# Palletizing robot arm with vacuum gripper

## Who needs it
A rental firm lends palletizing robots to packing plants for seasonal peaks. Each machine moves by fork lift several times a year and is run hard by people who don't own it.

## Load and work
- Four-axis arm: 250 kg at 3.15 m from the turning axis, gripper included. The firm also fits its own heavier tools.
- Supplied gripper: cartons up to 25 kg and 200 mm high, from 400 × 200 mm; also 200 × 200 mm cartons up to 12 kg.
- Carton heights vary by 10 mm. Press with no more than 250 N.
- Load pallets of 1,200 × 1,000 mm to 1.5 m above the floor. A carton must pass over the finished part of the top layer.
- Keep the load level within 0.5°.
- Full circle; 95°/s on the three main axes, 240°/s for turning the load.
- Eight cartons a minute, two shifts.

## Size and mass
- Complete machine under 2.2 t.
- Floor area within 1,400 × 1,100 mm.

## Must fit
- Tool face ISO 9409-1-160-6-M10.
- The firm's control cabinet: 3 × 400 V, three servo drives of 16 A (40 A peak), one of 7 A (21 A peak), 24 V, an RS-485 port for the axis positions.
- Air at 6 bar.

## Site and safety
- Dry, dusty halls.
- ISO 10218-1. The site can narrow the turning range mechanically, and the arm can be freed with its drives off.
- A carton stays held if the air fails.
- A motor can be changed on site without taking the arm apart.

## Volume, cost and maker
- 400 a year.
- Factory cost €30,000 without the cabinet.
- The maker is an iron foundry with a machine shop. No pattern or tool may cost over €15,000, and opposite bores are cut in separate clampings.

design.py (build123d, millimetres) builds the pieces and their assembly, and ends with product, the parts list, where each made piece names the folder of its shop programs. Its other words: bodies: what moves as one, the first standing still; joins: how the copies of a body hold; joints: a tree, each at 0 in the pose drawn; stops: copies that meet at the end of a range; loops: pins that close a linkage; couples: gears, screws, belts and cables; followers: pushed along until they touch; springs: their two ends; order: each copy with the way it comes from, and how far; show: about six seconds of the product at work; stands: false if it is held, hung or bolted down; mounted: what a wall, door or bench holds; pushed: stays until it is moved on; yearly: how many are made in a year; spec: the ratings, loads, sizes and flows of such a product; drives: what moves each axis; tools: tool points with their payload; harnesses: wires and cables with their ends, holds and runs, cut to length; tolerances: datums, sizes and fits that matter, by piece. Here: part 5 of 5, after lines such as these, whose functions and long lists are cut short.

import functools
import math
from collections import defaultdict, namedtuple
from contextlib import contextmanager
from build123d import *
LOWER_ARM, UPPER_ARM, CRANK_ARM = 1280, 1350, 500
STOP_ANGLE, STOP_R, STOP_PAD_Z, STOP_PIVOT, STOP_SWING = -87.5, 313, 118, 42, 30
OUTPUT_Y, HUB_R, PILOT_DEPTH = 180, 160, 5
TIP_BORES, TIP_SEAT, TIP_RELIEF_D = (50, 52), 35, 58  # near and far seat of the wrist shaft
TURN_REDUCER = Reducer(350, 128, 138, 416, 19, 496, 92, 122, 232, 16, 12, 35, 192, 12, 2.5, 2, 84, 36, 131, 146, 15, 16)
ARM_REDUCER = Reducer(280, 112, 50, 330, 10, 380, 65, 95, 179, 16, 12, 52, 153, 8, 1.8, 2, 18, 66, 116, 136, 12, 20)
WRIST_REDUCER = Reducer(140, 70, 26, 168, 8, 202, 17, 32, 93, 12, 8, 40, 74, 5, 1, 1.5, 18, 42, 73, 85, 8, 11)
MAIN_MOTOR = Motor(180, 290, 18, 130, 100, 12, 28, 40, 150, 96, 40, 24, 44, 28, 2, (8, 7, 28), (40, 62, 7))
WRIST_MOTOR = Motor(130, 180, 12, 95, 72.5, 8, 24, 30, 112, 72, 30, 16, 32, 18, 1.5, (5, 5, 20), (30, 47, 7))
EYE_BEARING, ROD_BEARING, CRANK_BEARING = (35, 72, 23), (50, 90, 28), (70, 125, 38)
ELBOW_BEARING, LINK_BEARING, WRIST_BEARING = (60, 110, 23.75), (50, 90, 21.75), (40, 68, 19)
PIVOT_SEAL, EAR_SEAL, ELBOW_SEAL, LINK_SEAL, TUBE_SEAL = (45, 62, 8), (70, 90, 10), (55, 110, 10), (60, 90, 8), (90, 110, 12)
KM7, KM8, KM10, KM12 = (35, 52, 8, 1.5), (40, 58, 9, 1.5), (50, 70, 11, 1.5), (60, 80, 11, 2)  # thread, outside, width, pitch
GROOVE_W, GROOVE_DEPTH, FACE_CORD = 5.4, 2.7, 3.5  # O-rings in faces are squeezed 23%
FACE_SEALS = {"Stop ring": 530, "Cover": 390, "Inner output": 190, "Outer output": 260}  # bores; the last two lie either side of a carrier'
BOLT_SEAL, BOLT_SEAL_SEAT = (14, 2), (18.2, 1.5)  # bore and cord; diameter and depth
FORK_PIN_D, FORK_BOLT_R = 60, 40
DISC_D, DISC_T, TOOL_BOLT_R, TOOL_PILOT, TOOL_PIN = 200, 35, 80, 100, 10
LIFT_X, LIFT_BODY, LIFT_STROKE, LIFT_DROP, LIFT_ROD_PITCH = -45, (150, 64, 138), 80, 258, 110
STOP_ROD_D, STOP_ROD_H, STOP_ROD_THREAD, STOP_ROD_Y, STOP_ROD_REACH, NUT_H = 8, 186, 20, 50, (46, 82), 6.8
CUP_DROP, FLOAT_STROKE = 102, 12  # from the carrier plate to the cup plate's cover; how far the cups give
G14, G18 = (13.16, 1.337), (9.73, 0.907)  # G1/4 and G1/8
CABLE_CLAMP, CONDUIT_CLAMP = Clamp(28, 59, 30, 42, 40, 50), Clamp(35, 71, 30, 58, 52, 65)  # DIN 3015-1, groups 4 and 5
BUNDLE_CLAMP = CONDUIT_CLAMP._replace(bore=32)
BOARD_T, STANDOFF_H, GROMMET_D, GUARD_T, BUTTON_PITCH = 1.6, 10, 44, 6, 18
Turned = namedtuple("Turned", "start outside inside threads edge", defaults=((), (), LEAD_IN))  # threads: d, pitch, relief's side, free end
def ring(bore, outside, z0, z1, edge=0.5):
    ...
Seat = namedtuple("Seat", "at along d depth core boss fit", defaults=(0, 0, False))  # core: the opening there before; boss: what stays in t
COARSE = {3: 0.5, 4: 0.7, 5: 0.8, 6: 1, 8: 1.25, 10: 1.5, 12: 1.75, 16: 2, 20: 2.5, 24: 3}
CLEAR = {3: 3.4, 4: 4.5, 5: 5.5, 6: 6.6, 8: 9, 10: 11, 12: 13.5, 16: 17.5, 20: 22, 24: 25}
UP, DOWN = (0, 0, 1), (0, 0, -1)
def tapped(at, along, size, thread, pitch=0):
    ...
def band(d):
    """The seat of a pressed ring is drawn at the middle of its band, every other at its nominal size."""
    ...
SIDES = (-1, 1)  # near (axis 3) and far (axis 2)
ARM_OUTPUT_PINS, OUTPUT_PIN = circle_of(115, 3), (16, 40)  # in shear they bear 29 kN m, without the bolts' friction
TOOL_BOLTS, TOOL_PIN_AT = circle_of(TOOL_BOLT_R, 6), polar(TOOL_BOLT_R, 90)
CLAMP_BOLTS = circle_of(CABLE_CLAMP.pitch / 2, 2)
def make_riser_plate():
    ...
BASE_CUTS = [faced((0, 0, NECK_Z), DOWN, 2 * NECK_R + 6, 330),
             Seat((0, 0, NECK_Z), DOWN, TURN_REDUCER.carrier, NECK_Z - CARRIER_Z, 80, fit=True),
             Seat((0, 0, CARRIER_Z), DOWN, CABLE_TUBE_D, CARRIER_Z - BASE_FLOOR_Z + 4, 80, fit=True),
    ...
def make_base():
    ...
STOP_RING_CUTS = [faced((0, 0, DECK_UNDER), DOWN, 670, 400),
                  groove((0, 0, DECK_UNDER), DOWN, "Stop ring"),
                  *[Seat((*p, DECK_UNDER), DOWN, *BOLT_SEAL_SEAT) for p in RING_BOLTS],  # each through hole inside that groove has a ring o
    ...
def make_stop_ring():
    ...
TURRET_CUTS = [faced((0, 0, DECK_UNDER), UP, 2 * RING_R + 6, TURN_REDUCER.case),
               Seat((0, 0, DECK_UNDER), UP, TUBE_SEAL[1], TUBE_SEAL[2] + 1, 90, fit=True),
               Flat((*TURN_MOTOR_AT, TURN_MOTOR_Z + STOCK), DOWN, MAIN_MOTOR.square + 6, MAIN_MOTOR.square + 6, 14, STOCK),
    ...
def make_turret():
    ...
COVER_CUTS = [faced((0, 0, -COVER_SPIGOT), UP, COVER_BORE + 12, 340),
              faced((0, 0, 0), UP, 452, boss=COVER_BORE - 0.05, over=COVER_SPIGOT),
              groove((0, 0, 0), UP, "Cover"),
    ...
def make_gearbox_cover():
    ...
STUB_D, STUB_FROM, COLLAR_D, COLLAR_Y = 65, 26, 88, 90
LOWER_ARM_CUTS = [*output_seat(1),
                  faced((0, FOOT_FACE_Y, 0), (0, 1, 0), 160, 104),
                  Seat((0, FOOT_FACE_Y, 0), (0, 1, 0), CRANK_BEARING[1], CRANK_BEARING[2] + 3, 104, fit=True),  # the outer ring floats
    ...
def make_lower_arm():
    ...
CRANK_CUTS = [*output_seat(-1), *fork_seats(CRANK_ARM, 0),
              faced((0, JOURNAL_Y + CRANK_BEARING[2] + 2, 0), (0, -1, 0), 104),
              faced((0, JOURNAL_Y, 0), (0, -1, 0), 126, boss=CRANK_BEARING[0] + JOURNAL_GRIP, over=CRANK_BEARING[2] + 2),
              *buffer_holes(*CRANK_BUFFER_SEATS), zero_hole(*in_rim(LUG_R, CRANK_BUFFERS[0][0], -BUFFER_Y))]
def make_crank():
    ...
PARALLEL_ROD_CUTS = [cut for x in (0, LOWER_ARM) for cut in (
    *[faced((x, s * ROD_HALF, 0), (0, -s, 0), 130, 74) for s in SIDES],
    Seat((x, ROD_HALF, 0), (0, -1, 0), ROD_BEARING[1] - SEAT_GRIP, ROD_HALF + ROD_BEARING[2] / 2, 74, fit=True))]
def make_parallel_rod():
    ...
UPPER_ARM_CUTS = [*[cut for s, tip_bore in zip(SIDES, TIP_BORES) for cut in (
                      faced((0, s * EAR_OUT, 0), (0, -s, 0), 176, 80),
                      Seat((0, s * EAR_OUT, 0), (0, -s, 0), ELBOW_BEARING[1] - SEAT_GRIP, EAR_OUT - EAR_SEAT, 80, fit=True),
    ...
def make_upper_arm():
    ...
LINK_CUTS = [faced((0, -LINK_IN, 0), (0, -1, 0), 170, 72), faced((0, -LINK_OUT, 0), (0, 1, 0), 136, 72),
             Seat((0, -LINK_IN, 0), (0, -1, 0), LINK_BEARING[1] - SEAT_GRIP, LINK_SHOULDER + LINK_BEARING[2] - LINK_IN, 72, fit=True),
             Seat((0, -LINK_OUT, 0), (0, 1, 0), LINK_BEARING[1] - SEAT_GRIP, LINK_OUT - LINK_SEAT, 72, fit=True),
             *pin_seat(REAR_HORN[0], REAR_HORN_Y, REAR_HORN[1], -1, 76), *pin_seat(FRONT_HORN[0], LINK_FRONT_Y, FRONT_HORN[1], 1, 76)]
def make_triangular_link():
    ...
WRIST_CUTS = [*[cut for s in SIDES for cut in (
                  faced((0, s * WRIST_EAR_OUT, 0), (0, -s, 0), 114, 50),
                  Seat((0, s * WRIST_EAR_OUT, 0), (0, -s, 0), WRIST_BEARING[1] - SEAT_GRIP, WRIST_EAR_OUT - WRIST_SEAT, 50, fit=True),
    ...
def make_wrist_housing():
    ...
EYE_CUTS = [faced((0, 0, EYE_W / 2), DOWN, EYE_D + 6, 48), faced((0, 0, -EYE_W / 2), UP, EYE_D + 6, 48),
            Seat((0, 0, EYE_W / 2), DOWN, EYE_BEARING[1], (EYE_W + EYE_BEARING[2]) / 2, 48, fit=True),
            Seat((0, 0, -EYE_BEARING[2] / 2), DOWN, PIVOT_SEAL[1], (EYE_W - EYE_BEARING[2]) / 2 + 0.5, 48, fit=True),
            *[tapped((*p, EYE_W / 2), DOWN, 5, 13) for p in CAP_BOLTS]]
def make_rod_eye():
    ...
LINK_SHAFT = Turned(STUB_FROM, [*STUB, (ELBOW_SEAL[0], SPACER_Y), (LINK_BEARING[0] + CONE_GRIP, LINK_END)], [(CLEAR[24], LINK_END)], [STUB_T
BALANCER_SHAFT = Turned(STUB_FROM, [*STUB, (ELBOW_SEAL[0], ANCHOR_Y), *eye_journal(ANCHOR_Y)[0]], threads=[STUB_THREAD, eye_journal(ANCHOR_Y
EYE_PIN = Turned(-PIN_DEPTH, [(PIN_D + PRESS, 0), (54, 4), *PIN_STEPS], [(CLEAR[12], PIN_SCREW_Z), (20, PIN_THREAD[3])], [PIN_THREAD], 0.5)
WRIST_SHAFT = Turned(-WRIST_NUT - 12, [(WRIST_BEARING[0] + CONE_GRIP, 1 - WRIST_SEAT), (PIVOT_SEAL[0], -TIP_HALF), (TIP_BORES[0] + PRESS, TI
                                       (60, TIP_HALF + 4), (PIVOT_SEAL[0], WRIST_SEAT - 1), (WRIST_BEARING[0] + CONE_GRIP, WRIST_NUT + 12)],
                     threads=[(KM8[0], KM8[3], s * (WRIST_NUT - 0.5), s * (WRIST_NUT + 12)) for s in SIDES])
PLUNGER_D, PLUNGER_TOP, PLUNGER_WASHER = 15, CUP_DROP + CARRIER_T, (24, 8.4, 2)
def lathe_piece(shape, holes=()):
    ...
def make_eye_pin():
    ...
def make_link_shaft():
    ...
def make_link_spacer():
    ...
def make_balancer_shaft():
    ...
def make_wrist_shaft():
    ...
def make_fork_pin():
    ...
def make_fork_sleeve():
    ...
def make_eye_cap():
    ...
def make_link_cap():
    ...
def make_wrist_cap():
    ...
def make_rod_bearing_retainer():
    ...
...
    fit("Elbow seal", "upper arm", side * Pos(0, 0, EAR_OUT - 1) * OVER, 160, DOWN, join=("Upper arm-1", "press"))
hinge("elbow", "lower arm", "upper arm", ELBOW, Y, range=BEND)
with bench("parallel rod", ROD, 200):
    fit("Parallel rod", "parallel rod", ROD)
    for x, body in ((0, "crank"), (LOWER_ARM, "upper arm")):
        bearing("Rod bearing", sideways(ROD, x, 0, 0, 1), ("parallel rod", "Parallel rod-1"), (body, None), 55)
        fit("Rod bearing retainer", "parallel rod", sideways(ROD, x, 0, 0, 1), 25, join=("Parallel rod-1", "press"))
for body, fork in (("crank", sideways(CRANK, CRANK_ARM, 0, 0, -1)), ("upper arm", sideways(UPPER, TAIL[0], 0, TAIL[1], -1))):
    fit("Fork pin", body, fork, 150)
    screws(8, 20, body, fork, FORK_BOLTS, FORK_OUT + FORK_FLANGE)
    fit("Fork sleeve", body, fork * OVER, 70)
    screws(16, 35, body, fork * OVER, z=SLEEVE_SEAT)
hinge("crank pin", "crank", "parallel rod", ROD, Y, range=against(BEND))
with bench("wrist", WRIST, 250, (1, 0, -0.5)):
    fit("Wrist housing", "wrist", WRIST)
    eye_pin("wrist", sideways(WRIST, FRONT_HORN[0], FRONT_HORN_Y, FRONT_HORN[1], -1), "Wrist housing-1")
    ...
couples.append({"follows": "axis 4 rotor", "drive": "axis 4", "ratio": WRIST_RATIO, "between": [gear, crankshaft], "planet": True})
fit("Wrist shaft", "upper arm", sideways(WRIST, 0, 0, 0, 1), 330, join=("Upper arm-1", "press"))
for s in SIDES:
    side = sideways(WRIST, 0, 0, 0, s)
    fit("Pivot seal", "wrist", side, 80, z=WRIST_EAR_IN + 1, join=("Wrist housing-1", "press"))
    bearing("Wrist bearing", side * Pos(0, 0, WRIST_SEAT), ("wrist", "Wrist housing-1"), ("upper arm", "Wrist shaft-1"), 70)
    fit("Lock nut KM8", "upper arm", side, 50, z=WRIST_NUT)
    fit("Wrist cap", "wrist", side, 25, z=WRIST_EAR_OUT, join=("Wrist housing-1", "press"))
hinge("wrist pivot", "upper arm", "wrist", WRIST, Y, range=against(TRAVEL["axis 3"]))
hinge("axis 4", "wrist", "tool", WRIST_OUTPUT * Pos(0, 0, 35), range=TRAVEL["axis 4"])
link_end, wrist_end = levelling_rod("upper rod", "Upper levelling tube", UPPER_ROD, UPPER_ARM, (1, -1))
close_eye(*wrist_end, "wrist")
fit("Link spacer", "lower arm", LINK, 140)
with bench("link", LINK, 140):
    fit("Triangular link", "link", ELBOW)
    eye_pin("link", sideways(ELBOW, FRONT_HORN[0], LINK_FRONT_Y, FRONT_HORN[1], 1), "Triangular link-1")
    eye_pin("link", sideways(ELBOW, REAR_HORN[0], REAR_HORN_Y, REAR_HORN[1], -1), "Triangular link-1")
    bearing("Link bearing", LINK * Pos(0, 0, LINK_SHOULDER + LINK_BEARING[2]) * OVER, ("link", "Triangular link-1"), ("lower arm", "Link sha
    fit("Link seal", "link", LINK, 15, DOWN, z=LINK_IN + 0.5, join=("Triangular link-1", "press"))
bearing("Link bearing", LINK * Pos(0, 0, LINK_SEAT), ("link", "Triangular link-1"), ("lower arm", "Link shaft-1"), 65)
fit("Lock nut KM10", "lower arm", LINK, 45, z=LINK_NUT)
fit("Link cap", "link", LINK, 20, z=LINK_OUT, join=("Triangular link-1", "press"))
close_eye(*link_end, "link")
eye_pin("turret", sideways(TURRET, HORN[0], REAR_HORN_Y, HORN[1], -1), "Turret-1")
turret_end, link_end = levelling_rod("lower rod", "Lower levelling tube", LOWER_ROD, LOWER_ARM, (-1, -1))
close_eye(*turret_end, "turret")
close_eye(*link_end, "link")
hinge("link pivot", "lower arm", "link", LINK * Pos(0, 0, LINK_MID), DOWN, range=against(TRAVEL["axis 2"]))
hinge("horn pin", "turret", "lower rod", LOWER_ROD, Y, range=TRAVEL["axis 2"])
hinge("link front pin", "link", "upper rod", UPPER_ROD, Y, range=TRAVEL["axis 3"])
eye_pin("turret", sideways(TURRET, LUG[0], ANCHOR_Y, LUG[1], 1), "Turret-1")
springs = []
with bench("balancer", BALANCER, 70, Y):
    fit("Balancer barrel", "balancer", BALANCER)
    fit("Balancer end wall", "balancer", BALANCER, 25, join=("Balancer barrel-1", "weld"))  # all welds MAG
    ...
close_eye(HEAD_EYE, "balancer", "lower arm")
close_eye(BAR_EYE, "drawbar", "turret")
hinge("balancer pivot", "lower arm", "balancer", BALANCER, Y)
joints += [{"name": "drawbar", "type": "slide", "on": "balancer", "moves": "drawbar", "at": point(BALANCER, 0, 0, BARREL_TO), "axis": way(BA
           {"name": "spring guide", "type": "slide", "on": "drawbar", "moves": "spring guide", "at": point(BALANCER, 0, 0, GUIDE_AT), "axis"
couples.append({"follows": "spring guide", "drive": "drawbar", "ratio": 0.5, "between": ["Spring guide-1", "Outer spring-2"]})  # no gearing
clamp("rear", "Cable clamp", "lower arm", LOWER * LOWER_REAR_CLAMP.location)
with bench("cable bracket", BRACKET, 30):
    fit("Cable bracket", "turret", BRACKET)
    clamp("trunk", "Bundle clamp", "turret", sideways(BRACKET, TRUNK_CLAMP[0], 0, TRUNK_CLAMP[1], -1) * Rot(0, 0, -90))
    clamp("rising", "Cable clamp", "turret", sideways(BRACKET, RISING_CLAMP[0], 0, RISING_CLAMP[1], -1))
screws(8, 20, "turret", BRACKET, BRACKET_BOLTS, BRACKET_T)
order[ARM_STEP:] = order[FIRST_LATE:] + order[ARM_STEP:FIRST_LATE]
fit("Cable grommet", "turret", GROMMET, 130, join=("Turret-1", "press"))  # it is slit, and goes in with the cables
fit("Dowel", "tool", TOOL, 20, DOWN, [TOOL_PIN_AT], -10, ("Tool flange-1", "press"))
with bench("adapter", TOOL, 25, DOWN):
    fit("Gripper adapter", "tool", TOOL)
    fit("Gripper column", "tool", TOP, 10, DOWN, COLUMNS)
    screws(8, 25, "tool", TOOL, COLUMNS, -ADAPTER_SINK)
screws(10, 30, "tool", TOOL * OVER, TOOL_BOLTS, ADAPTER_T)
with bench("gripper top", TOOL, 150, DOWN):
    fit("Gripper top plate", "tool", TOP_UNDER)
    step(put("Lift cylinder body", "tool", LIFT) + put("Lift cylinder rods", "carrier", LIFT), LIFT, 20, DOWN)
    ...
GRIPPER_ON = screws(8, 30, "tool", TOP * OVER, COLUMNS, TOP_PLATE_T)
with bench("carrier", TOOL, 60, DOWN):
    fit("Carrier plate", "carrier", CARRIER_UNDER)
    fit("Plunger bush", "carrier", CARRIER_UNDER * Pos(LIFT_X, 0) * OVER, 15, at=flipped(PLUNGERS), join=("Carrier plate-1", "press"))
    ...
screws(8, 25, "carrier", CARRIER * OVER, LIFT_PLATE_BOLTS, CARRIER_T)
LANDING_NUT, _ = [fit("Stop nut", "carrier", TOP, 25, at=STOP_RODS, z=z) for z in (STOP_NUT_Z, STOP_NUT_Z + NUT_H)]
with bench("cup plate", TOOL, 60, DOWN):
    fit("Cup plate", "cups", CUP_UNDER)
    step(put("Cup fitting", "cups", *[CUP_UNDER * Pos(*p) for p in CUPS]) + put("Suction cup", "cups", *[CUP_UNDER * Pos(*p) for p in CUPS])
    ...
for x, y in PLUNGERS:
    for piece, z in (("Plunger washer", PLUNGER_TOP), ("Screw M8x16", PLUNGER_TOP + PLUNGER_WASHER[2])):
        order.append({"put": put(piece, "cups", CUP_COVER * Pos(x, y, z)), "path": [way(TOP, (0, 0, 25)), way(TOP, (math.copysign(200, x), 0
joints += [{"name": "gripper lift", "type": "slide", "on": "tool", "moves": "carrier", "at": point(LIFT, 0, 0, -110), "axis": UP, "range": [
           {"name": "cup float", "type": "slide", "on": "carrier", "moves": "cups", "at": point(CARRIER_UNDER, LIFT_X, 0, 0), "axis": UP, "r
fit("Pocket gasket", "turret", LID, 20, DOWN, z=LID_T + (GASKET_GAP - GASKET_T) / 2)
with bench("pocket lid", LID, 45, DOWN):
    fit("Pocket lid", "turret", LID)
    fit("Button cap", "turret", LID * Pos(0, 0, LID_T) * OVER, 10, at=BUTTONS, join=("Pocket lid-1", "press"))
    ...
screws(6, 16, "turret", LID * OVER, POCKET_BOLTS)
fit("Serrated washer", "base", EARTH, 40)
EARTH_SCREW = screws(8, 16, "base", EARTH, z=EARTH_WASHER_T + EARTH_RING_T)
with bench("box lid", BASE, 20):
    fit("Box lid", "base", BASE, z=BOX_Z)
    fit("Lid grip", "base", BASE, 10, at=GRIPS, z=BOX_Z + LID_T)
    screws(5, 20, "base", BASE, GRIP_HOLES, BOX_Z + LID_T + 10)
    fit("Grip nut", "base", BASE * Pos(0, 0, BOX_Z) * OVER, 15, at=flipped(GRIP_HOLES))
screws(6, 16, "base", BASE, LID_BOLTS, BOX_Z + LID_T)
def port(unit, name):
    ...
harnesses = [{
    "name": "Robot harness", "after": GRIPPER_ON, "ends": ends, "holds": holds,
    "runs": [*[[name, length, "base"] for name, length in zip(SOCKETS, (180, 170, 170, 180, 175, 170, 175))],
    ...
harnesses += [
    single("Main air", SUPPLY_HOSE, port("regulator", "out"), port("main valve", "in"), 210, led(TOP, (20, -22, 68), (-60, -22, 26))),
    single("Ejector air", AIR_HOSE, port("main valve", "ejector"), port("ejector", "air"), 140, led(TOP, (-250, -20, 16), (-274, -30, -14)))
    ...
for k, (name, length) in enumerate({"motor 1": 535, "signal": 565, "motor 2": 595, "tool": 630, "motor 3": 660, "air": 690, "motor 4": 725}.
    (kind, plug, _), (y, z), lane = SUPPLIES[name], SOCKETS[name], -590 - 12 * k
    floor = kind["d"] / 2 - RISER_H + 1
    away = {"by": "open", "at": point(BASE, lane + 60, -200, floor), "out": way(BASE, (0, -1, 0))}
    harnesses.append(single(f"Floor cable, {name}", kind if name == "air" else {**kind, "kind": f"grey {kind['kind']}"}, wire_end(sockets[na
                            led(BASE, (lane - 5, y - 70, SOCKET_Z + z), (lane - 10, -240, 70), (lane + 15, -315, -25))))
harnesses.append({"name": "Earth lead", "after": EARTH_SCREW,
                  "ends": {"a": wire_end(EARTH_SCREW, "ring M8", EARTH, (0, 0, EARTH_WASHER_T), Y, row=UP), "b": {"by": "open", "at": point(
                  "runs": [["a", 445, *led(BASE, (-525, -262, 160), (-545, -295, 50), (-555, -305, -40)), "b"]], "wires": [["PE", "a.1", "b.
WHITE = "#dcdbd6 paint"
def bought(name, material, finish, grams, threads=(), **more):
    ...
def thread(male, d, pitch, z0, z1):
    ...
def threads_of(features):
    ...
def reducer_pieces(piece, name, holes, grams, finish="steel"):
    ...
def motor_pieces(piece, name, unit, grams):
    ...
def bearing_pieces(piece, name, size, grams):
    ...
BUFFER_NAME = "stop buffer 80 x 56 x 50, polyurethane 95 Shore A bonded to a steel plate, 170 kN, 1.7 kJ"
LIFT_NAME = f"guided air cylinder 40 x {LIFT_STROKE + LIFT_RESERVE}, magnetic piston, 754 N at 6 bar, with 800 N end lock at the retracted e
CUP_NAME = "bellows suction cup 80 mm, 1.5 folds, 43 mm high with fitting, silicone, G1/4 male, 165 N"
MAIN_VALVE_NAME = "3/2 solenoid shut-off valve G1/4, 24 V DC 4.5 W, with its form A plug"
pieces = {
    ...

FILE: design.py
    **reducer_pieces("Wrist reducer", "cycloidal reducer, size 80, 94.3 to 1, 800 N m, with two angular contact main bearings and output oil seal", WRIST_CARRIER_HOLES, (3000, 4800, 370, 470, 1200, 45)),
    **motor_pieces("Main motor", "AC servo motor 180, 400 V, 5.5 kW, 30 N m at 16 A up to 1750 rpm, 75 N m peak, 3300 rpm at most, with shaft oil seal, resolver, thermistor and 24 V spring brake 85 N m", MAIN_MOTOR, (6500, 1000, 9000, 6500, 3500, 200, 360, 3, 25)),
    **motor_pieces("Wrist motor", "AC servo motor 130, 400 V, 2 kW, 10 N m at 7 A up to 1900 rpm, 30 N m peak, 4200 rpm at most, with shaft oil seal, resolver, thermistor and 24 V spring brake 12 N m", WRIST_MOTOR, (2000, 450, 3000, 2300, 1200, 180, 150, 2, 15)),
    "Pinion key": bought("parallel key DIN6885 A 8 x 7 x 28", "steel C45", "steel", 12),
    "Wrist pinion key": bought("parallel key DIN6885 A 5 x 5 x 20", "steel C45", "steel", 4),
    **bearing_pieces("Eye bearing", "spherical roller bearing 22207", EYE_BEARING, (190, 250)),
    **bearing_pieces("Rod bearing", "sealed spherical roller bearing BS2-2210", ROD_BEARING, (300, 400)),
    **bearing_pieces("Crank bearing", "sealed spherical roller bearing BS2-2214 C4", CRANK_BEARING, (750, 1050)),
    **bearing_pieces("Elbow bearing", "taper roller bearing 30212", ELBOW_BEARING, (290, 590)),
    **bearing_pieces("Link bearing", "taper roller bearing 30210", LINK_BEARING, (180, 360)),
    **bearing_pieces("Wrist bearing", "taper roller bearing 32008", WRIST_BEARING, (90, 180)),
    **{f"{piece} seal": bought("rotary shaft seal {} x {} x {}, type A, nbr".format(*size), "rubber NBR", "black rubber", grams)
       for piece, size, grams in (("Pivot", PIVOT_SEAL, 25), ("Ear", EAR_SEAL, 55), ("Elbow", ELBOW_SEAL, 120), ("Link", LINK_SEAL, 60), ("Cable tube", TUBE_SEAL, 80))},

    **{f"Lock nut KM{size[0] // 5}": bought(f"slotted self-locking shaft nut KM{size[0] // 5}, M{size[0]}x{size[3]}", "steel", "steel", grams, [thread(False, size[0], size[3], 0, size[2])])
       for size, grams in ((KM7, 60), (KM8, 85), (KM10, 150), (KM12, 175))},
    "Neck V-ring": bought("axial V-ring seal VL-350, nbr", "rubber NBR", "black rubber", 55),
    **{f"{piece} O-ring": {"bought": f"ORING {bore}x{FACE_CORD}"} for piece, bore in FACE_SEALS.items()},
    "Bolt O-ring": {"bought": "ORING {}x{}".format(*BOLT_SEAL)},
    "Dowel": {"bought": "ISO2338 10x24"},
    "Diamond pin": bought("hardened diamond locating pin 10 x 24", "steel", "ground steel", 13),
    "Serrated washer": bought("serrated lock washer DIN6798 A 8.4", "spring steel", "zinc steel", 0.7),
    "Grip nut": {"bought": "ISO4032 M5"},
    "Foot washer": {"bought": "ISO7089 M24"},
    "Stop nut": {"bought": "ISO4032 M8"},
    "Plunger washer": {"bought": "ISO7093 M8"},
    "Spring pin": bought("spring pin ISO8752 {} x {}".format(*OUTPUT_PIN), "spring steel", "blackened steel", 38),
    "Stop pin": bought(f"hardened dowel pin ISO8734 {STOP_PIN_D} m6 x {STOP_BLOCK[1]}", "bearing steel 100Cr6", "ground steel", 172),
    "Oil plug": bought("screw plug DIN908 M16x1.5 with captive seal", "steel", WHITE, 24, [thread(True, 16, 1.5, 0, -12)]),
    "Taper plug": bought("taper screw plug DIN906 M16x1.5, coated with sealant", "steel", WHITE, 11, [thread(True, 16, 1.5, 0, -10)]),
    "Drain coupling": bought("oil drain coupling M16x1.5 with seal and dust cap", "steel", "black plastic", 150, [thread(True, 16, 1.5, 0, -12)]),
    "Buffer": bought(BUFFER_NAME, "polyurethane rubber", "light grey plastic", 240),
    "Buffer plate": bought(BUFFER_NAME, "steel", "zinc steel", 203),
    "Lid grip": bought("ledge handle 48, polyamide", "PA6", "dark grey plastic", 55),
    "Button cap": bought("sealing cap for push buttons, 9 mm hole", "silicone", "black rubber", 0.4, flexible=True),
    "Wave washer": bought("single-wave spring washer 21 x 32 x 0.5", "spring steel", "blackened steel", 1.8, flexible=True),
    "Cable grommet": bought("split five-hole sealing grommet, 44 mm hole", "rubber NBR", "black rubber", 33),
    "Cable clamp": bought(f"two-part cable clamp DIN3015-1 group 4, {CABLE_CLAMP.bore} mm", "PA6", "light grey plastic", 45),
    "Inner cable clamp": bought(f"two-part cable clamp DIN3015-1 group 4, {CABLE_CLAMP.bore} mm, with threaded inserts", "PA6", "light grey plastic", 55, threads_of([tapped((*p, 0), UP, 6, CABLE_CLAMP.high) for p in CLAMP_BOLTS])),
    "Bundle clamp": bought(f"two-part cable clamp DIN3015-1 group 5, {BUNDLE_CLAMP.bore} mm", "PA6", "light grey plastic", 80),
    "Conduit clamp": bought(f"two-part conduit clamp DIN3015-1 group 5, {CONDUIT_CLAMP.bore} mm", "PA6", "black plastic", 75),
    **{piece: bought(name, "brass", "nickel", 60, [thread(True, 20, 1.5, 0, -20)]) for piece, name in (
        ("Power socket", "M23 power panel socket, 6 pins, 630 V 28 A"), ("Signal socket", "M23 signal panel socket, 12 pins"), ("Air bulkhead", "push-in bulkhead fitting M20x1.5, 8 mm tube"))},
    "Socket nut": bought("panel nut M20x1.5", "brass", "nickel", 6, [thread(False, 20, 1.5, 0, 4)]),
    "Standoff": bought(f"hexagon standoff M3 x {STANDOFF_H}", "brass", "nickel", 1.6, [thread(False, 3, COARSE[3], 0, STANDOFF_H)]),
    "Lift cylinder body": bought(LIFT_NAME, "aluminium", "aluminium", 2900, threads_of(LIFT_BODY_HOLES)),
    "Lift cylinder rods": bought(LIFT_NAME, "steel", "steel", 2300, threads_of(LIFT_PLATE_HOLES)),
    "Suction cup": bought(CUP_NAME, "silicone rubber", "#d8203c plastic", 27, flexible=True),
    "Cup fitting": bought(CUP_NAME, "brass", "nickel", 23.3, [thread(True, *G14, 0, 9.5)]),
    **{piece: bought(f"push-in {'elbow' if size.mouth[1] else 'straight'} fitting {'G1/4' if size.thread == G14 else 'G1/8'}, {size.tube} mm tube", "brass", "nickel", grams, [thread(True, *size.thread, 0, -size.stud)])
       for (piece, size), grams in zip(FITTINGS.items(), (35, 22, 20, 12))},
    "Speed controller": bought("straight one-way flow control fitting G1/8, 6 mm tube, meter-out, with needle and lock nut", "brass", "nickel", 26, [thread(True, *G18, 0, -FITTINGS["Speed controller"].stud)]),
    "Stand pipe": bought(f"male-female extension nipple G1/4 x {STAND_PIPE_H}", "aluminium", "black paint", 42, [thread(True, *G14, 0, -8), thread(False, *G14, STAND_PIPE_H, STAND_PIPE_H - 10)]),
    "Filter regulator": bought("air filter regulator G1/4, 10 bar, with foot", "aluminium", "#3c4258 plastic", 340, threads_of(air_threads("regulator"))),
    "Pressure gauge": bought("pressure gauge 40 mm, 0 to 10 bar, G1/8 at the back", "steel", "chrome", 60, [thread(True, *G18, 0, -6)]),
    "Main valve body": bought(MAIN_VALVE_NAME, "aluminium", "aluminium", 210, threads_of(air_threads("main valve"))),
    "Main valve coil": bought(MAIN_VALVE_NAME, "PA6", "grey plastic", 190),
    "Main valve plug": bought(MAIN_VALVE_NAME, "PA6", "black plastic", 45),
    "Lift valve": bought("5/2 solenoid valve G1/8, 24 V DC 1 W, with manual override, common exhaust and M8 plug", "aluminium", "#2e3034 paint", 170, threads_of(air_threads("lift valve"))),
    "Valve silencer": bought("exhaust silencer G1/4, 28 x 54", "PA6", "grey plastic", 25, [thread(True, *G14, 0, -8)]),
    "Vacuum ejector": bought("two-channel compact vacuum ejector, 6 bar, with suction and blow-off valves 24 V DC 2 W, check valves and PNP vacuum switches", "PA6", "#232327 plastic", 520, threads_of(EJECTOR_HOLES)),
    "Ejector silencer": bought("exhaust silencer G1/4, 22 x 32", "PA6", "black plastic", 10, [thread(True, *G14, 0, -8)]),
    "Sensor hub": bought("five-way sensor and actuator distributor, 24 V, M12", "PA6", "#2c2e36 plastic", 160),
    "Junction box": bought("two-way sensor junction box, 24 V, with cable glands and M8 plug", "PA6", "dark grey plastic", 60),
    **{piece: bought(f"screw-down P-clip, {d} mm", "PA6", "black plastic", 1) for piece, d in CLIP_BORES.items()},
    "Lift sensor": bought("clip-in magnetic position sensor for cylinder slots, 96 mm, 24 V, 0 to 10 V", "PA6", "black plastic", 22),
    "Landing sensor": bought("inductive proximity sensor, block form, 8 mm range, 24 V, PNP, with lead", "PA6", "grey plastic", 70),
    **{name: {"bought": f"{standard} M{size}x{length}", "finish": "zinc steel"} for name, (standard, size, length) in SCREWS.items()},
    "Screw M{}x{}".format(*TIE_SCREW): bought("socket head cap screw DIN912 M{} x {}, 12.9".format(*TIE_SCREW), "steel", "blackened steel", 1500, [thread(True, 24, COARSE[24], 60 - TIE_SCREW[1], -TIE_SCREW[1])]),
}
pieces["Main motor top cover"] = {**pieces["Main motor end cover"], "grams": 1600}
pieces["Stop rod"]["threads"] = [thread(True, STOP_ROD_D, COARSE[STOP_ROD_D], *span) for span in ((STOP_ROD_THREAD, 0), (STOP_ROD_H - STOP_ROD_THREAD, STOP_ROD_H))]
for piece, shape in (("Eye pin", EYE_PIN), ("Link shaft", LINK_SHAFT), ("Balancer shaft", BALANCER_SHAFT), ("Wrist shaft", WRIST_SHAFT)):
    pieces[piece]["threads"] = [thread(True, *t) for t in shape.threads]


def copies(piece, shape):
    return [place * shape for place in places[piece]]


if __name__ == "__main__":
    assembly = Compound(children=[
        *copies("Riser plate", make_riser_plate()),  # Riser plate
        *copies("Base", make_base()),  # Base
        *copies("Stop ring", make_stop_ring()),  # Stop ring
        *copies("Turret", make_turret()),  # Turret
        *copies("Gearbox cover", make_gearbox_cover()),  # Gearbox cover
        *copies("Lower arm", make_lower_arm()),  # Lower arm
        *copies("Crank", make_crank()),  # Crank
        *copies("Parallel rod", make_parallel_rod()),  # Parallel rod
        *copies("Upper arm", make_upper_arm()),  # Upper arm
        *copies("Triangular link", make_triangular_link()),  # Triangular link
        *copies("Wrist housing", make_wrist_housing()),  # Wrist housing
        *copies("Rod eye", make_rod_eye()),  # Rod eye
        *copies("Eye pin", make_eye_pin()),  # Eye pin
        *copies("Link shaft", make_link_shaft()),  # Link shaft
        *copies("Balancer shaft", make_balancer_shaft()),  # Balancer shaft
        *copies("Wrist shaft", make_wrist_shaft()),  # Wrist shaft
        *copies("Fork pin", make_fork_pin()),  # Fork pin
        *copies("Fork sleeve", make_fork_sleeve()),  # Fork sleeve
        *copies("Tool flange", make_tool_flange()),  # Tool flange
        *copies("Eye cap", make_eye_cap()),  # Eye cap
        *copies("Link cap", make_link_cap()),  # Link cap
        *copies("Wrist cap", make_wrist_cap()),  # Wrist cap
        *copies("Lower levelling tube", make_lower_levelling_tube()),  # Lower levelling tube
        *copies("Upper levelling tube", make_upper_levelling_tube()),  # Upper levelling tube
        *copies("Balancer barrel", make_balancer_barrel()),  # Balancer barrel
        *copies("Balancer head", make_balancer_head()),  # Balancer head
        *copies("Balancer end wall", make_balancer_end_wall()),  # Balancer end wall
        *copies("Drawbar end", make_drawbar_end()),  # Drawbar end
        *copies("Stop block", make_stop_block()),  # Stop block
        *copies("Stop lever", make_stop_lever()),  # Stop lever
        *copies("Drawbar", make_drawbar()),  # Drawbar
        *copies("Drawbar plug", make_drawbar_plug()),  # Drawbar plug
        *copies("Spring piston", make_spring_piston()),  # Spring piston
        *copies("Cable tube", make_cable_tube()),  # Cable tube
        *copies("Guide bush", make_guide_bush()),  # Guide bush
        *copies("Spring guide", make_spring_guide()),  # Spring guide
        *copies("Outer spring", make_outer_spring()),  # Outer spring
        *copies("Inner spring", make_inner_spring()),  # Inner spring
        *copies("Pinion", make_pinion()),  # Pinion
        *copies("Wrist pinion", make_wrist_pinion()),  # Wrist pinion
        *copies("Centre gear", make_centre_gear()),  # Centre gear
        *copies("Box lid", make_box_lid()),  # Box lid
        *copies("Socket panel", make_socket_panel()),  # Socket panel
        *copies("Pocket lid", make_pocket_lid()),  # Pocket lid
        *copies("Conduit mast", make_conduit_mast()),  # Conduit mast
        *copies("Cable bracket", make_cable_bracket()),  # Cable bracket
        *copies("Conduit bracket", make_conduit_bracket()),  # Conduit bracket
        *copies("Pocket gasket", make_pocket_gasket()),  # Pocket gasket
        *copies("Cup plate gasket", make_cup_plate_gasket()),  # Cup plate gasket
        *copies("Gripper adapter", make_gripper_adapter()),  # Gripper adapter
        *copies("Gripper column", make_gripper_column()),  # Gripper column
        *copies("Gripper top plate", make_gripper_top_plate()),  # Gripper top plate
        *copies("Carrier plate", make_carrier_plate()),  # Carrier plate
        *copies("Cup plate", make_cup_plate()),  # Cup plate
        *copies("Cup plate cover", make_cup_plate_cover()),  # Cup plate cover
        *copies("Tie strip", make_tie_strip()),  # Tie strip
        *copies("Stop rod bracket", make_stop_rod_bracket()),  # Stop rod bracket
        *copies("Stop rod", make_stop_rod()),  # Stop rod
        *copies("Stop rod bush", make_stop_rod_bush()),  # Stop rod bush
        *copies("Plunger", make_plunger()),  # Plunger
        *copies("Plunger bush", make_plunger_bush()),  # Plunger bush
        *copies("Plunger spring", make_plunger_spring()),  # Plunger spring
        *copies("Measurement board", make_measurement_board()),  # Measurement board
        *copies("Brake release board", make_brake_release_board()),  # Brake release board
        *copies("Piston guide ring", make_piston_guide_ring()),  # Piston guide ring
        *copies("Rod bearing retainer", make_rod_bearing_retainer()),  # Rod bearing retainer
        *copies("Link spacer", make_link_spacer()),  # Link spacer
        *copies("Cable tube liner", make_cable_tube_liner()),  # Cable tube liner
        *copies("Button guard", make_button_guard()),  # Button guard
        *copies("Turn reducer case", reducer_case(TURN_REDUCER, CASE_GROOVES[TURN_REDUCER])),  # Turn reducer case
        *copies("Turn reducer carrier", reducer_carrier(TURN_REDUCER, TURN_CARRIER_HOLES)),  # Turn reducer carrier
        *copies("Turn reducer main bearing", main_bearing(TURN_REDUCER)),  # Turn reducer main bearing
        *copies("Turn reducer oil seal", output_seal(TURN_REDUCER)),  # Turn reducer oil seal
        *copies("Turn reducer crankshaft", reducer_crankshaft(TURN_REDUCER)),  # Turn reducer crankshaft
        *copies("Turn reducer cycloid disc", cycloid_disc(TURN_REDUCER)),  # Turn reducer cycloid disc
        *copies("Turn reducer O-ring", o_ring(TURN_REDUCER.case - CORD - CORD_GROOVE, CORD)),  # Turn reducer O-ring
        *copies("Arm reducer case", reducer_case(ARM_REDUCER, CASE_GROOVES[ARM_REDUCER])),  # Arm reducer case
        *copies("Arm reducer carrier", reducer_carrier(ARM_REDUCER, ARM_CARRIER_HOLES)),  # Arm reducer carrier
        *copies("Arm reducer main bearing", main_bearing(ARM_REDUCER)),  # Arm reducer main bearing
        *copies("Arm reducer oil seal", output_seal(ARM_REDUCER)),  # Arm reducer oil seal
        *copies("Arm reducer crankshaft", reducer_crankshaft(ARM_REDUCER)),  # Arm reducer crankshaft
        *copies("Arm reducer cycloid disc", cycloid_disc(ARM_REDUCER)),  # Arm reducer cycloid disc
        *copies("Arm reducer O-ring", o_ring(ARM_REDUCER.case - CORD - CORD_GROOVE, CORD)),  # Arm reducer O-ring
        *copies("Wrist reducer case", reducer_case(WRIST_REDUCER, CASE_GROOVES[WRIST_REDUCER])),  # Wrist reducer case
        *copies("Wrist reducer carrier", reducer_carrier(WRIST_REDUCER, WRIST_CARRIER_HOLES)),  # Wrist reducer carrier
        *copies("Wrist reducer main bearing", main_bearing(WRIST_REDUCER)),  # Wrist reducer main bearing
        *copies("Wrist reducer oil seal", output_seal(WRIST_REDUCER)),  # Wrist reducer oil seal
        *copies("Wrist reducer crankshaft", reducer_crankshaft(WRIST_REDUCER)),  # Wrist reducer crankshaft
        *copies("Wrist reducer cycloid disc", cycloid_disc(WRIST_REDUCER)),  # Wrist reducer cycloid disc
        *copies("Wrist reducer O-ring", o_ring(WRIST_REDUCER.case - CORD - CORD_GROOVE, CORD)),  # Wrist reducer O-ring
        *copies("Turn reducer sun", make_turn_reducer_sun()),  # Turn reducer sun
        *copies("Main motor housing", motor_housing(MAIN_MOTOR)),  # Main motor housing
        *copies("Main motor stator", motor_stator(MAIN_MOTOR)),  # Main motor stator
        *copies("Main motor rotor", motor_rotor(MAIN_MOTOR)),  # Main motor rotor
        *copies("Main motor brake", motor_brake(MAIN_MOTOR)),  # Main motor brake
        *copies("Main motor resolver", motor_resolver(MAIN_MOTOR)),  # Main motor resolver
        *copies("Main motor bearing", motor_bearing(MAIN_MOTOR)),  # Main motor bearing
        *copies("Main motor end cover", motor_cover(MAIN_MOTOR)),  # Main motor end cover
        *copies("Main motor top cover", motor_cover(MAIN_MOTOR, upright=True)),  # Main motor top cover
        *copies("Main motor O-ring", o_ring(MAIN_MOTOR.spigot - CORD - CORD_GROOVE, CORD)),  # Main motor O-ring
        *copies("Main motor oil seal", lip_seal(MAIN_MOTOR.seal)),  # Main motor oil seal
        *copies("Wrist motor housing", motor_housing(WRIST_MOTOR)),  # Wrist motor housing
        *copies("Wrist motor stator", motor_stator(WRIST_MOTOR)),  # Wrist motor stator
        *copies("Wrist motor rotor", motor_rotor(WRIST_MOTOR)),  # Wrist motor rotor
        *copies("Wrist motor brake", motor_brake(WRIST_MOTOR)),  # Wrist motor brake
        *copies("Wrist motor resolver", motor_resolver(WRIST_MOTOR)),  # Wrist motor resolver
        *copies("Wrist motor bearing", motor_bearing(WRIST_MOTOR)),  # Wrist motor bearing
        *copies("Wrist motor end cover", motor_cover(WRIST_MOTOR)),  # Wrist motor end cover
        *copies("Wrist motor O-ring", o_ring(WRIST_MOTOR.spigot - CORD - CORD_GROOVE, CORD)),  # Wrist motor O-ring
        *copies("Wrist motor oil seal", lip_seal(WRIST_MOTOR.seal)),  # Wrist motor oil seal
        *copies("Pinion key", key_body(MAIN_MOTOR)),  # Pinion key
        *copies("Wrist pinion key", key_body(WRIST_MOTOR)),  # Wrist pinion key
        *copies("Eye bearing outer ring", sealed_ring(EYE_BEARING, inner=False)),  # Eye bearing outer ring
        *copies("Eye bearing inner ring", sealed_ring(EYE_BEARING, inner=True)),  # Eye bearing inner ring
        *copies("Rod bearing outer ring", sealed_ring(ROD_BEARING, inner=False)),  # Rod bearing outer ring
        *copies("Rod bearing inner ring", sealed_ring(ROD_BEARING, inner=True)),  # Rod bearing inner ring
        *copies("Crank bearing outer ring", sealed_ring(CRANK_BEARING, inner=False)),  # Crank bearing outer ring
        *copies("Crank bearing inner ring", sealed_ring(CRANK_BEARING, inner=True)),  # Crank bearing inner ring
        *copies("Elbow bearing outer ring", taper_cup(ELBOW_BEARING)),  # Elbow bearing outer ring
        *copies("Elbow bearing inner ring", taper_cone(ELBOW_BEARING)),  # Elbow bearing inner ring
        *copies("Link bearing outer ring", taper_cup(LINK_BEARING)),  # Link bearing outer ring
        *copies("Link bearing inner ring", taper_cone(LINK_BEARING)),  # Link bearing inner ring
        *copies("Wrist bearing outer ring", taper_cup(WRIST_BEARING)),  # Wrist bearing outer ring
        *copies("Wrist bearing inner ring", taper_cone(WRIST_BEARING)),  # Wrist bearing inner ring
        *copies("Pivot seal", lip_seal(PIVOT_SEAL)),  # Pivot seal
        *copies("Ear seal", lip_seal(EAR_SEAL)),  # Ear seal
        *copies("Elbow seal", lip_seal(ELBOW_SEAL)),  # Elbow seal
        *copies("Link seal", lip_seal(LINK_SEAL)),  # Link seal
        *copies("Cable tube seal", lip_seal(TUBE_SEAL)),  # Cable tube seal
        *copies("Lock nut KM7", lock_nut(KM7)),  # Lock nut KM7
        *copies("Lock nut KM8", lock_nut(KM8)),  # Lock nut KM8
        *copies("Lock nut KM10", lock_nut(KM10)),  # Lock nut KM10
        *copies("Lock nut KM12", lock_nut(KM12)),  # Lock nut KM12
        *copies("Neck V-ring", make_neck_v_ring()),  # Neck V-ring
        *copies("Stop ring O-ring", o_ring(FACE_SEALS["Stop ring"], FACE_CORD)),  # Stop ring O-ring
        *copies("Cover O-ring", o_ring(FACE_SEALS["Cover"], FACE_CORD)),  # Cover O-ring
        *copies("Inner output O-ring", o_ring(FACE_SEALS["Inner output"], FACE_CORD)),  # Inner output O-ring
        *copies("Outer output O-ring", o_ring(FACE_SEALS["Outer output"], FACE_CORD)),  # Outer output O-ring
        *copies("Bolt O-ring", o_ring(*BOLT_SEAL)),  # Bolt O-ring
        *copies("Dowel", lathe_piece(Turned(0, [(10, 24)]))),  # Dowel
        *copies("Grip nut", hex_piece(8, 4.7, 5, 4.7)),  # Grip nut
        *copies("Spring pin", ring(10, OUTPUT_PIN[0], 0, OUTPUT_PIN[1], 1)),  # Spring pin
        *copies("Stop pin", lathe_piece(Turned(0, [(STOP_PIN_D + 0.02, STOP_BLOCK[1])]))),  # Stop pin
        *copies("Wave washer", make_wave_washer()),  # Wave washer
        *copies("Foot washer", tube(44, 9.5, 0, 4)),  # Foot washer
        *copies("Cable clamp", cable_clamp(CABLE_CLAMP, CLEAR[6])),  # Cable clamp
        *copies("Inner cable clamp", cable_clamp(CABLE_CLAMP, 6)),  # Inner cable clamp
        *copies("Bundle clamp", cable_clamp(BUNDLE_CLAMP, CLEAR[6])),  # Bundle clamp
        *copies("Conduit clamp", cable_clamp(CONDUIT_CLAMP, CLEAR[6])),  # Conduit clamp
        *copies("Power socket", make_panel_socket()),  # Power socket
        *copies("Signal socket", make_panel_socket()),  # Signal socket
        *copies("Air bulkhead", make_panel_socket()),  # Air bulkhead
        *copies("Socket nut", hex_piece(24, 4, 20, 4)),  # Socket nut
        *copies("Standoff", hex_piece(5.5, STANDOFF_H, 3, STANDOFF_H)),  # Standoff
        *copies("Stop nut", hex_piece(13, NUT_H, 8, NUT_H)),  # Stop nut
        *copies("Plunger washer", ring(PLUNGER_WASHER[1], PLUNGER_WASHER[0], 0, PLUNGER_WASHER[2], 0)),  # Plunger washer
        *copies("Diamond pin", make_diamond_pin()),  # Diamond pin
        *copies("Serrated washer", make_serrated_washer()),  # Serrated washer
        *copies("Taper plug", make_taper_plug()),  # Taper plug
        *copies("Oil plug", make_oil_plug()),  # Oil plug
        *copies("Drain coupling", make_drain_coupling()),  # Drain coupling
        *copies("Buffer", make_buffer()),  # Buffer
        *copies("Buffer plate", make_buffer_plate()),  # Buffer plate
        *copies("Lid grip", make_lid_grip()),  # Lid grip
        *copies("Button cap", make_button_cap()),  # Button cap
        *copies("Cable grommet", make_cable_grommet()),  # Cable grommet
        *copies("Suction cup", make_suction_cup()),  # Suction cup
        *copies("Cup fitting", make_cup_fitting()),  # Cup fitting
        *copies("Hose elbow", push_in("Hose elbow")),  # Hose elbow
        *copies("Hose fitting", push_in("Hose fitting")),  # Hose fitting
        *copies("Pilot elbow", push_in("Pilot elbow")),  # Pilot elbow
        *copies("Pilot fitting", push_in("Pilot fitting")),  # Pilot fitting
        *copies("Speed controller", make_speed_controller()),  # Speed controller
        *copies("Hose clip", lead_clip(CLIP_BORES["Hose clip"])),  # Hose clip
        *copies("Cable clip", lead_clip(CLIP_BORES["Cable clip"])),  # Cable clip
        *copies("Valve silencer", silencer(28, 54)),  # Valve silencer
        *copies("Ejector silencer", silencer(22, 32)),  # Ejector silencer
        *copies("Stand pipe", make_stand_pipe()),  # Stand pipe
        *copies("Filter regulator", make_filter_regulator()),  # Filter regulator
        *copies("Pressure gauge", make_pressure_gauge()),  # Pressure gauge
        *copies("Main valve body", make_main_valve_body()),  # Main valve body
        *copies("Main valve coil", make_main_valve_coil()),  # Main valve coil
        *copies("Main valve plug", make_main_valve_plug()),  # Main valve plug
        *copies("Lift valve", make_lift_valve()),  # Lift valve
        *copies("Vacuum ejector", make_vacuum_ejector()),  # Vacuum ejector
        *copies("Sensor hub", make_sensor_hub()),  # Sensor hub
        *copies("Junction box", make_junction_box()),  # Junction box
        *copies("Landing sensor", make_landing_sensor()),  # Landing sensor
        *copies("Lift sensor", make_lift_sensor()),  # Lift sensor
        *copies("Lift cylinder body", make_lift_cylinder_body()),  # Lift cylinder body
        *copies("Lift cylinder rods", make_lift_cylinder_rods()),  # Lift cylinder rods
        *copies("Foot bolt", screw("Foot bolt")),  # Foot bolt
        *copies("Grease screw", screw("Grease screw")),  # Grease screw
        *copies("Plunger stud", screw("Plunger stud")),  # Plunger stud
        *copies("Screw M3x6", screw("Screw M3x6")),  # Screw M3x6
        *copies("Screw M3x12", screw("Screw M3x12")),  # Screw M3x12
        *copies("Screw M4x12", screw("Screw M4x12")),  # Screw M4x12
        *copies("Screw M4x25", screw("Screw M4x25")),  # Screw M4x25
        *copies("Screw M5x16", screw("Screw M5x16")),  # Screw M5x16
        *copies("Screw M5x20", screw("Screw M5x20")),  # Screw M5x20
        *copies("Screw M5x30", screw("Screw M5x30")),  # Screw M5x30
        *copies("Screw M5x60", screw("Screw M5x60")),  # Screw M5x60
        *copies("Screw M6x16", screw("Screw M6x16")),  # Screw M6x16
        *copies("Screw M6x25", screw("Screw M6x25")),  # Screw M6x25
        *copies("Screw M6x50", screw("Screw M6x50")),  # Screw M6x50
        *copies("Screw M6x65", screw("Screw M6x65")),  # Screw M6x65
        *copies("Screw M8x10", screw("Screw M8x10")),  # Screw M8x10
        *copies("Screw M8x16", screw("Screw M8x16")),  # Screw M8x16
        *copies("Screw M8x20", screw("Screw M8x20")),  # Screw M8x20
        *copies("Screw M8x25", screw("Screw M8x25")),  # Screw M8x25
        *copies("Screw M8x30", screw("Screw M8x30")),  # Screw M8x30
        *copies("Screw M8x90", screw("Screw M8x90")),  # Screw M8x90
        *copies("Screw M10x20", screw("Screw M10x20")),  # Screw M10x20
        *copies("Screw M10x30", screw("Screw M10x30")),  # Screw M10x30
        *copies("Screw M12x16", screw("Screw M12x16")),  # Screw M12x16
        *copies("Screw M12x30", screw("Screw M12x30")),  # Screw M12x30
        *copies("Screw M12x35", screw("Screw M12x35")),  # Screw M12x35
        *copies("Screw M12x55", screw("Screw M12x55")),  # Screw M12x55
        *copies("Screw M12x90", screw("Screw M12x90")),  # Screw M12x90
        *copies("Screw M12x110", screw("Screw M12x110")),  # Screw M12x110
        *copies("Screw M16x35", screw("Screw M16x35")),  # Screw M16x35

        *copies("Screw M16x55", screw("Screw M16x55")),  # Screw M16x55
        *copies("Screw M16x140", screw("Screw M16x140")),  # Screw M16x140
        *copies("Screw M20x50", screw("Screw M20x50")),  # Screw M20x50
        *copies("Screw M24x380", screw("Screw M24x380")),  # Screw M24x380
    ])


def fits_of(features, lined_up=()):
    """Bands of the bores and spigots; bores of the diameters lined_up share an axis with one on the piece's other side."""
    seats = [f for f in features if isinstance(f, Seat) and f.fit]
    return {"general": "ISO 2768-mK", "features": [{"at": list(Vector(f.at) + Vector(f.along) * f.depth / 2), "d": f.boss or f.d, "size": "js7" if f.boss else band(f.d),
                                                    **({"position": 0.05} if round(f.d) in lined_up else {})} for f in seats]}


TOOL_DISC_FITS = [Seat((0, 0, 0), UP, TOOL_PILOT, 8, fit=True), Seat((*TOOL_PIN_AT, 0), UP, TOOL_PIN, 14, fit=True), Seat((0, 0, DISC_T), DOWN, WRIST_REDUCER.carrier, PILOT_DEPTH, fit=True)]

product = {
    "name": "Four-axis palletizing robot arm with vacuum gripper",
    "yearly": 400,
    "pieces": pieces,
    "bodies": dict(bodies),
    "joins": joins,
    "joints": joints,
    "loops": [{"between": ["parallel rod", "upper arm"], "at": point(ROD, LOWER_ARM, 0, 0), "axis": Y},
              {"between": ["lower rod", "link"], "at": point(LOWER_ROD, 0, 0, LOWER_ARM), "axis": Y},
              {"between": ["upper rod", "wrist"], "at": point(UPPER_ROD, 0, 0, UPPER_ARM), "axis": Y},
              {"between": ["drawbar", "turret"], "at": point(BALANCER, 0, 0, BALANCER_SPAN), "axis": Y}],
    "couples": couples,
    "followers": [{"joint": "stop lever", "between": ["Stop lever-1", "Stop ring-1"], "pushed": True}],
    "stops": [*[{"joint": "stop lever", "at": s * STOP_SWING, "between": ["Stop lever-1", "Stop block-1"]} for s in SIDES],
              {"joint": "gripper lift", "at": 0, "between": [LANDING_NUT, "Stop rod bush-1"]},
              {"joint": "gripper lift", "at": LIFT_STROKE, "between": ["Lift cylinder rods-1", "Lift cylinder body-1"]},
              {"joint": "cup float", "at": 0, "between": ["Plunger washer-1", "Carrier plate-1"]},
              {"joint": "cup float", "at": FLOAT_STROKE, "between": ["Plunger-1", "Plunger bush-1"]}],
    "springs": springs,
    # Within ARM_ANGLE_RANGE the arm and 250 kg ask at most 8600 N m of axis 2, which the balancer brings down to 4700, and 4600 N m of axis 3.
    # The motors give the rated torque without end up to 55 degrees a second (axis 4: 120), and the full speed for the seconds of a move
    "drives": [{"joint": "axis 1", "by": ["Main motor stator-1", "Main motor rotor-1"], "rated": 3900, "peak": 9800, "speed": 95, "brake": True},
               {"joint": "axis 2", "by": ["Main motor stator-2", "Main motor rotor-2"], "rated": 4900, "peak": 12000, "speed": 95, "brake": True},
               {"joint": "axis 3", "by": ["Main motor stator-3", "Main motor rotor-3"], "rated": 4900, "peak": 12000, "speed": 95, "brake": True},
               {"joint": "axis 4", "by": ["Wrist motor stator-1", "Wrist motor rotor-1"], "rated": 780, "peak": 1950, "speed": 240, "brake": True},
               {"joint": "gripper lift", "by": ["Lift cylinder body-1", "Lift cylinder rods-1"], "rated": 630, "peak": 750, "speed": 200}],
    "tools": [{"on": "Tool flange-1", "at": point(TOOL), "payload_kg": 250}],  # the flange's rating, tool included; this gripper's cups and lift are for 25 kg
    "harnesses": harnesses,
    "tolerances": {"Base": fits_of(BASE_CUTS), "Stop ring": fits_of(STOP_RING_CUTS), "Turret": fits_of(TURRET_CUTS, [ARM_REDUCER.case]), "Gearbox cover": fits_of(COVER_CUTS),
                   "Lower arm": fits_of(LOWER_ARM_CUTS, [STUB_D, CRANK_BEARING[1]]), "Crank": fits_of(CRANK_CUTS, [FORK_PIN_D]), "Parallel rod": fits_of(PARALLEL_ROD_CUTS),
                   "Upper arm": fits_of(UPPER_ARM_CUTS, [ELBOW_BEARING[1], FORK_PIN_D, *TIP_BORES]), "Triangular link": fits_of(LINK_CUTS, [LINK_BEARING[1]]),
                   "Wrist housing": fits_of(WRIST_CUTS, [WRIST_BEARING[1]]), "Rod eye": fits_of(EYE_CUTS), "Tool flange": fits_of(TOOL_DISC_FITS)},
    "order": order,
    "mounted": ["Riser plate-1"],
    "stands": False,
    "show": [{"move": {"gripper lift": LIFT_STROKE}, "seconds": 0.5},
             {"move": {"axis 2": -25, "axis 3": -35}, "seconds": 1},
             {"move": {"axis 1": -185, "axis 4": 135, "axis 2": 10, "axis 3": -45}, "seconds": 2.4},
             {"move": {"axis 2": 25, "axis 3": -28, "gripper lift": 0}, "seconds": 0.8},
             {"move": {"cup float": FLOAT_STROKE, "axis 3": -27.5}, "seconds": 0.3},
             {"move": {"axis 1": 0, "axis 2": 0, "axis 3": 0, "axis 4": 0, "cup float": 0}, "seconds": 2.4}],
    "spec": {"grams": 1650000 + 120000 + 20000,  # the robot, with riser plate and gripper as estimated
             "volts": 400, "watts": 3000,
             "flows": [{"of": "air", "bar": 0.6, "in": point(CUP_UNDER, 3 * x, -y, -12), "out": port("cups", zone)["at"], "bore": 5} for zone, (x, y) in zip(ZONES, CUP_PORTS)]},
}
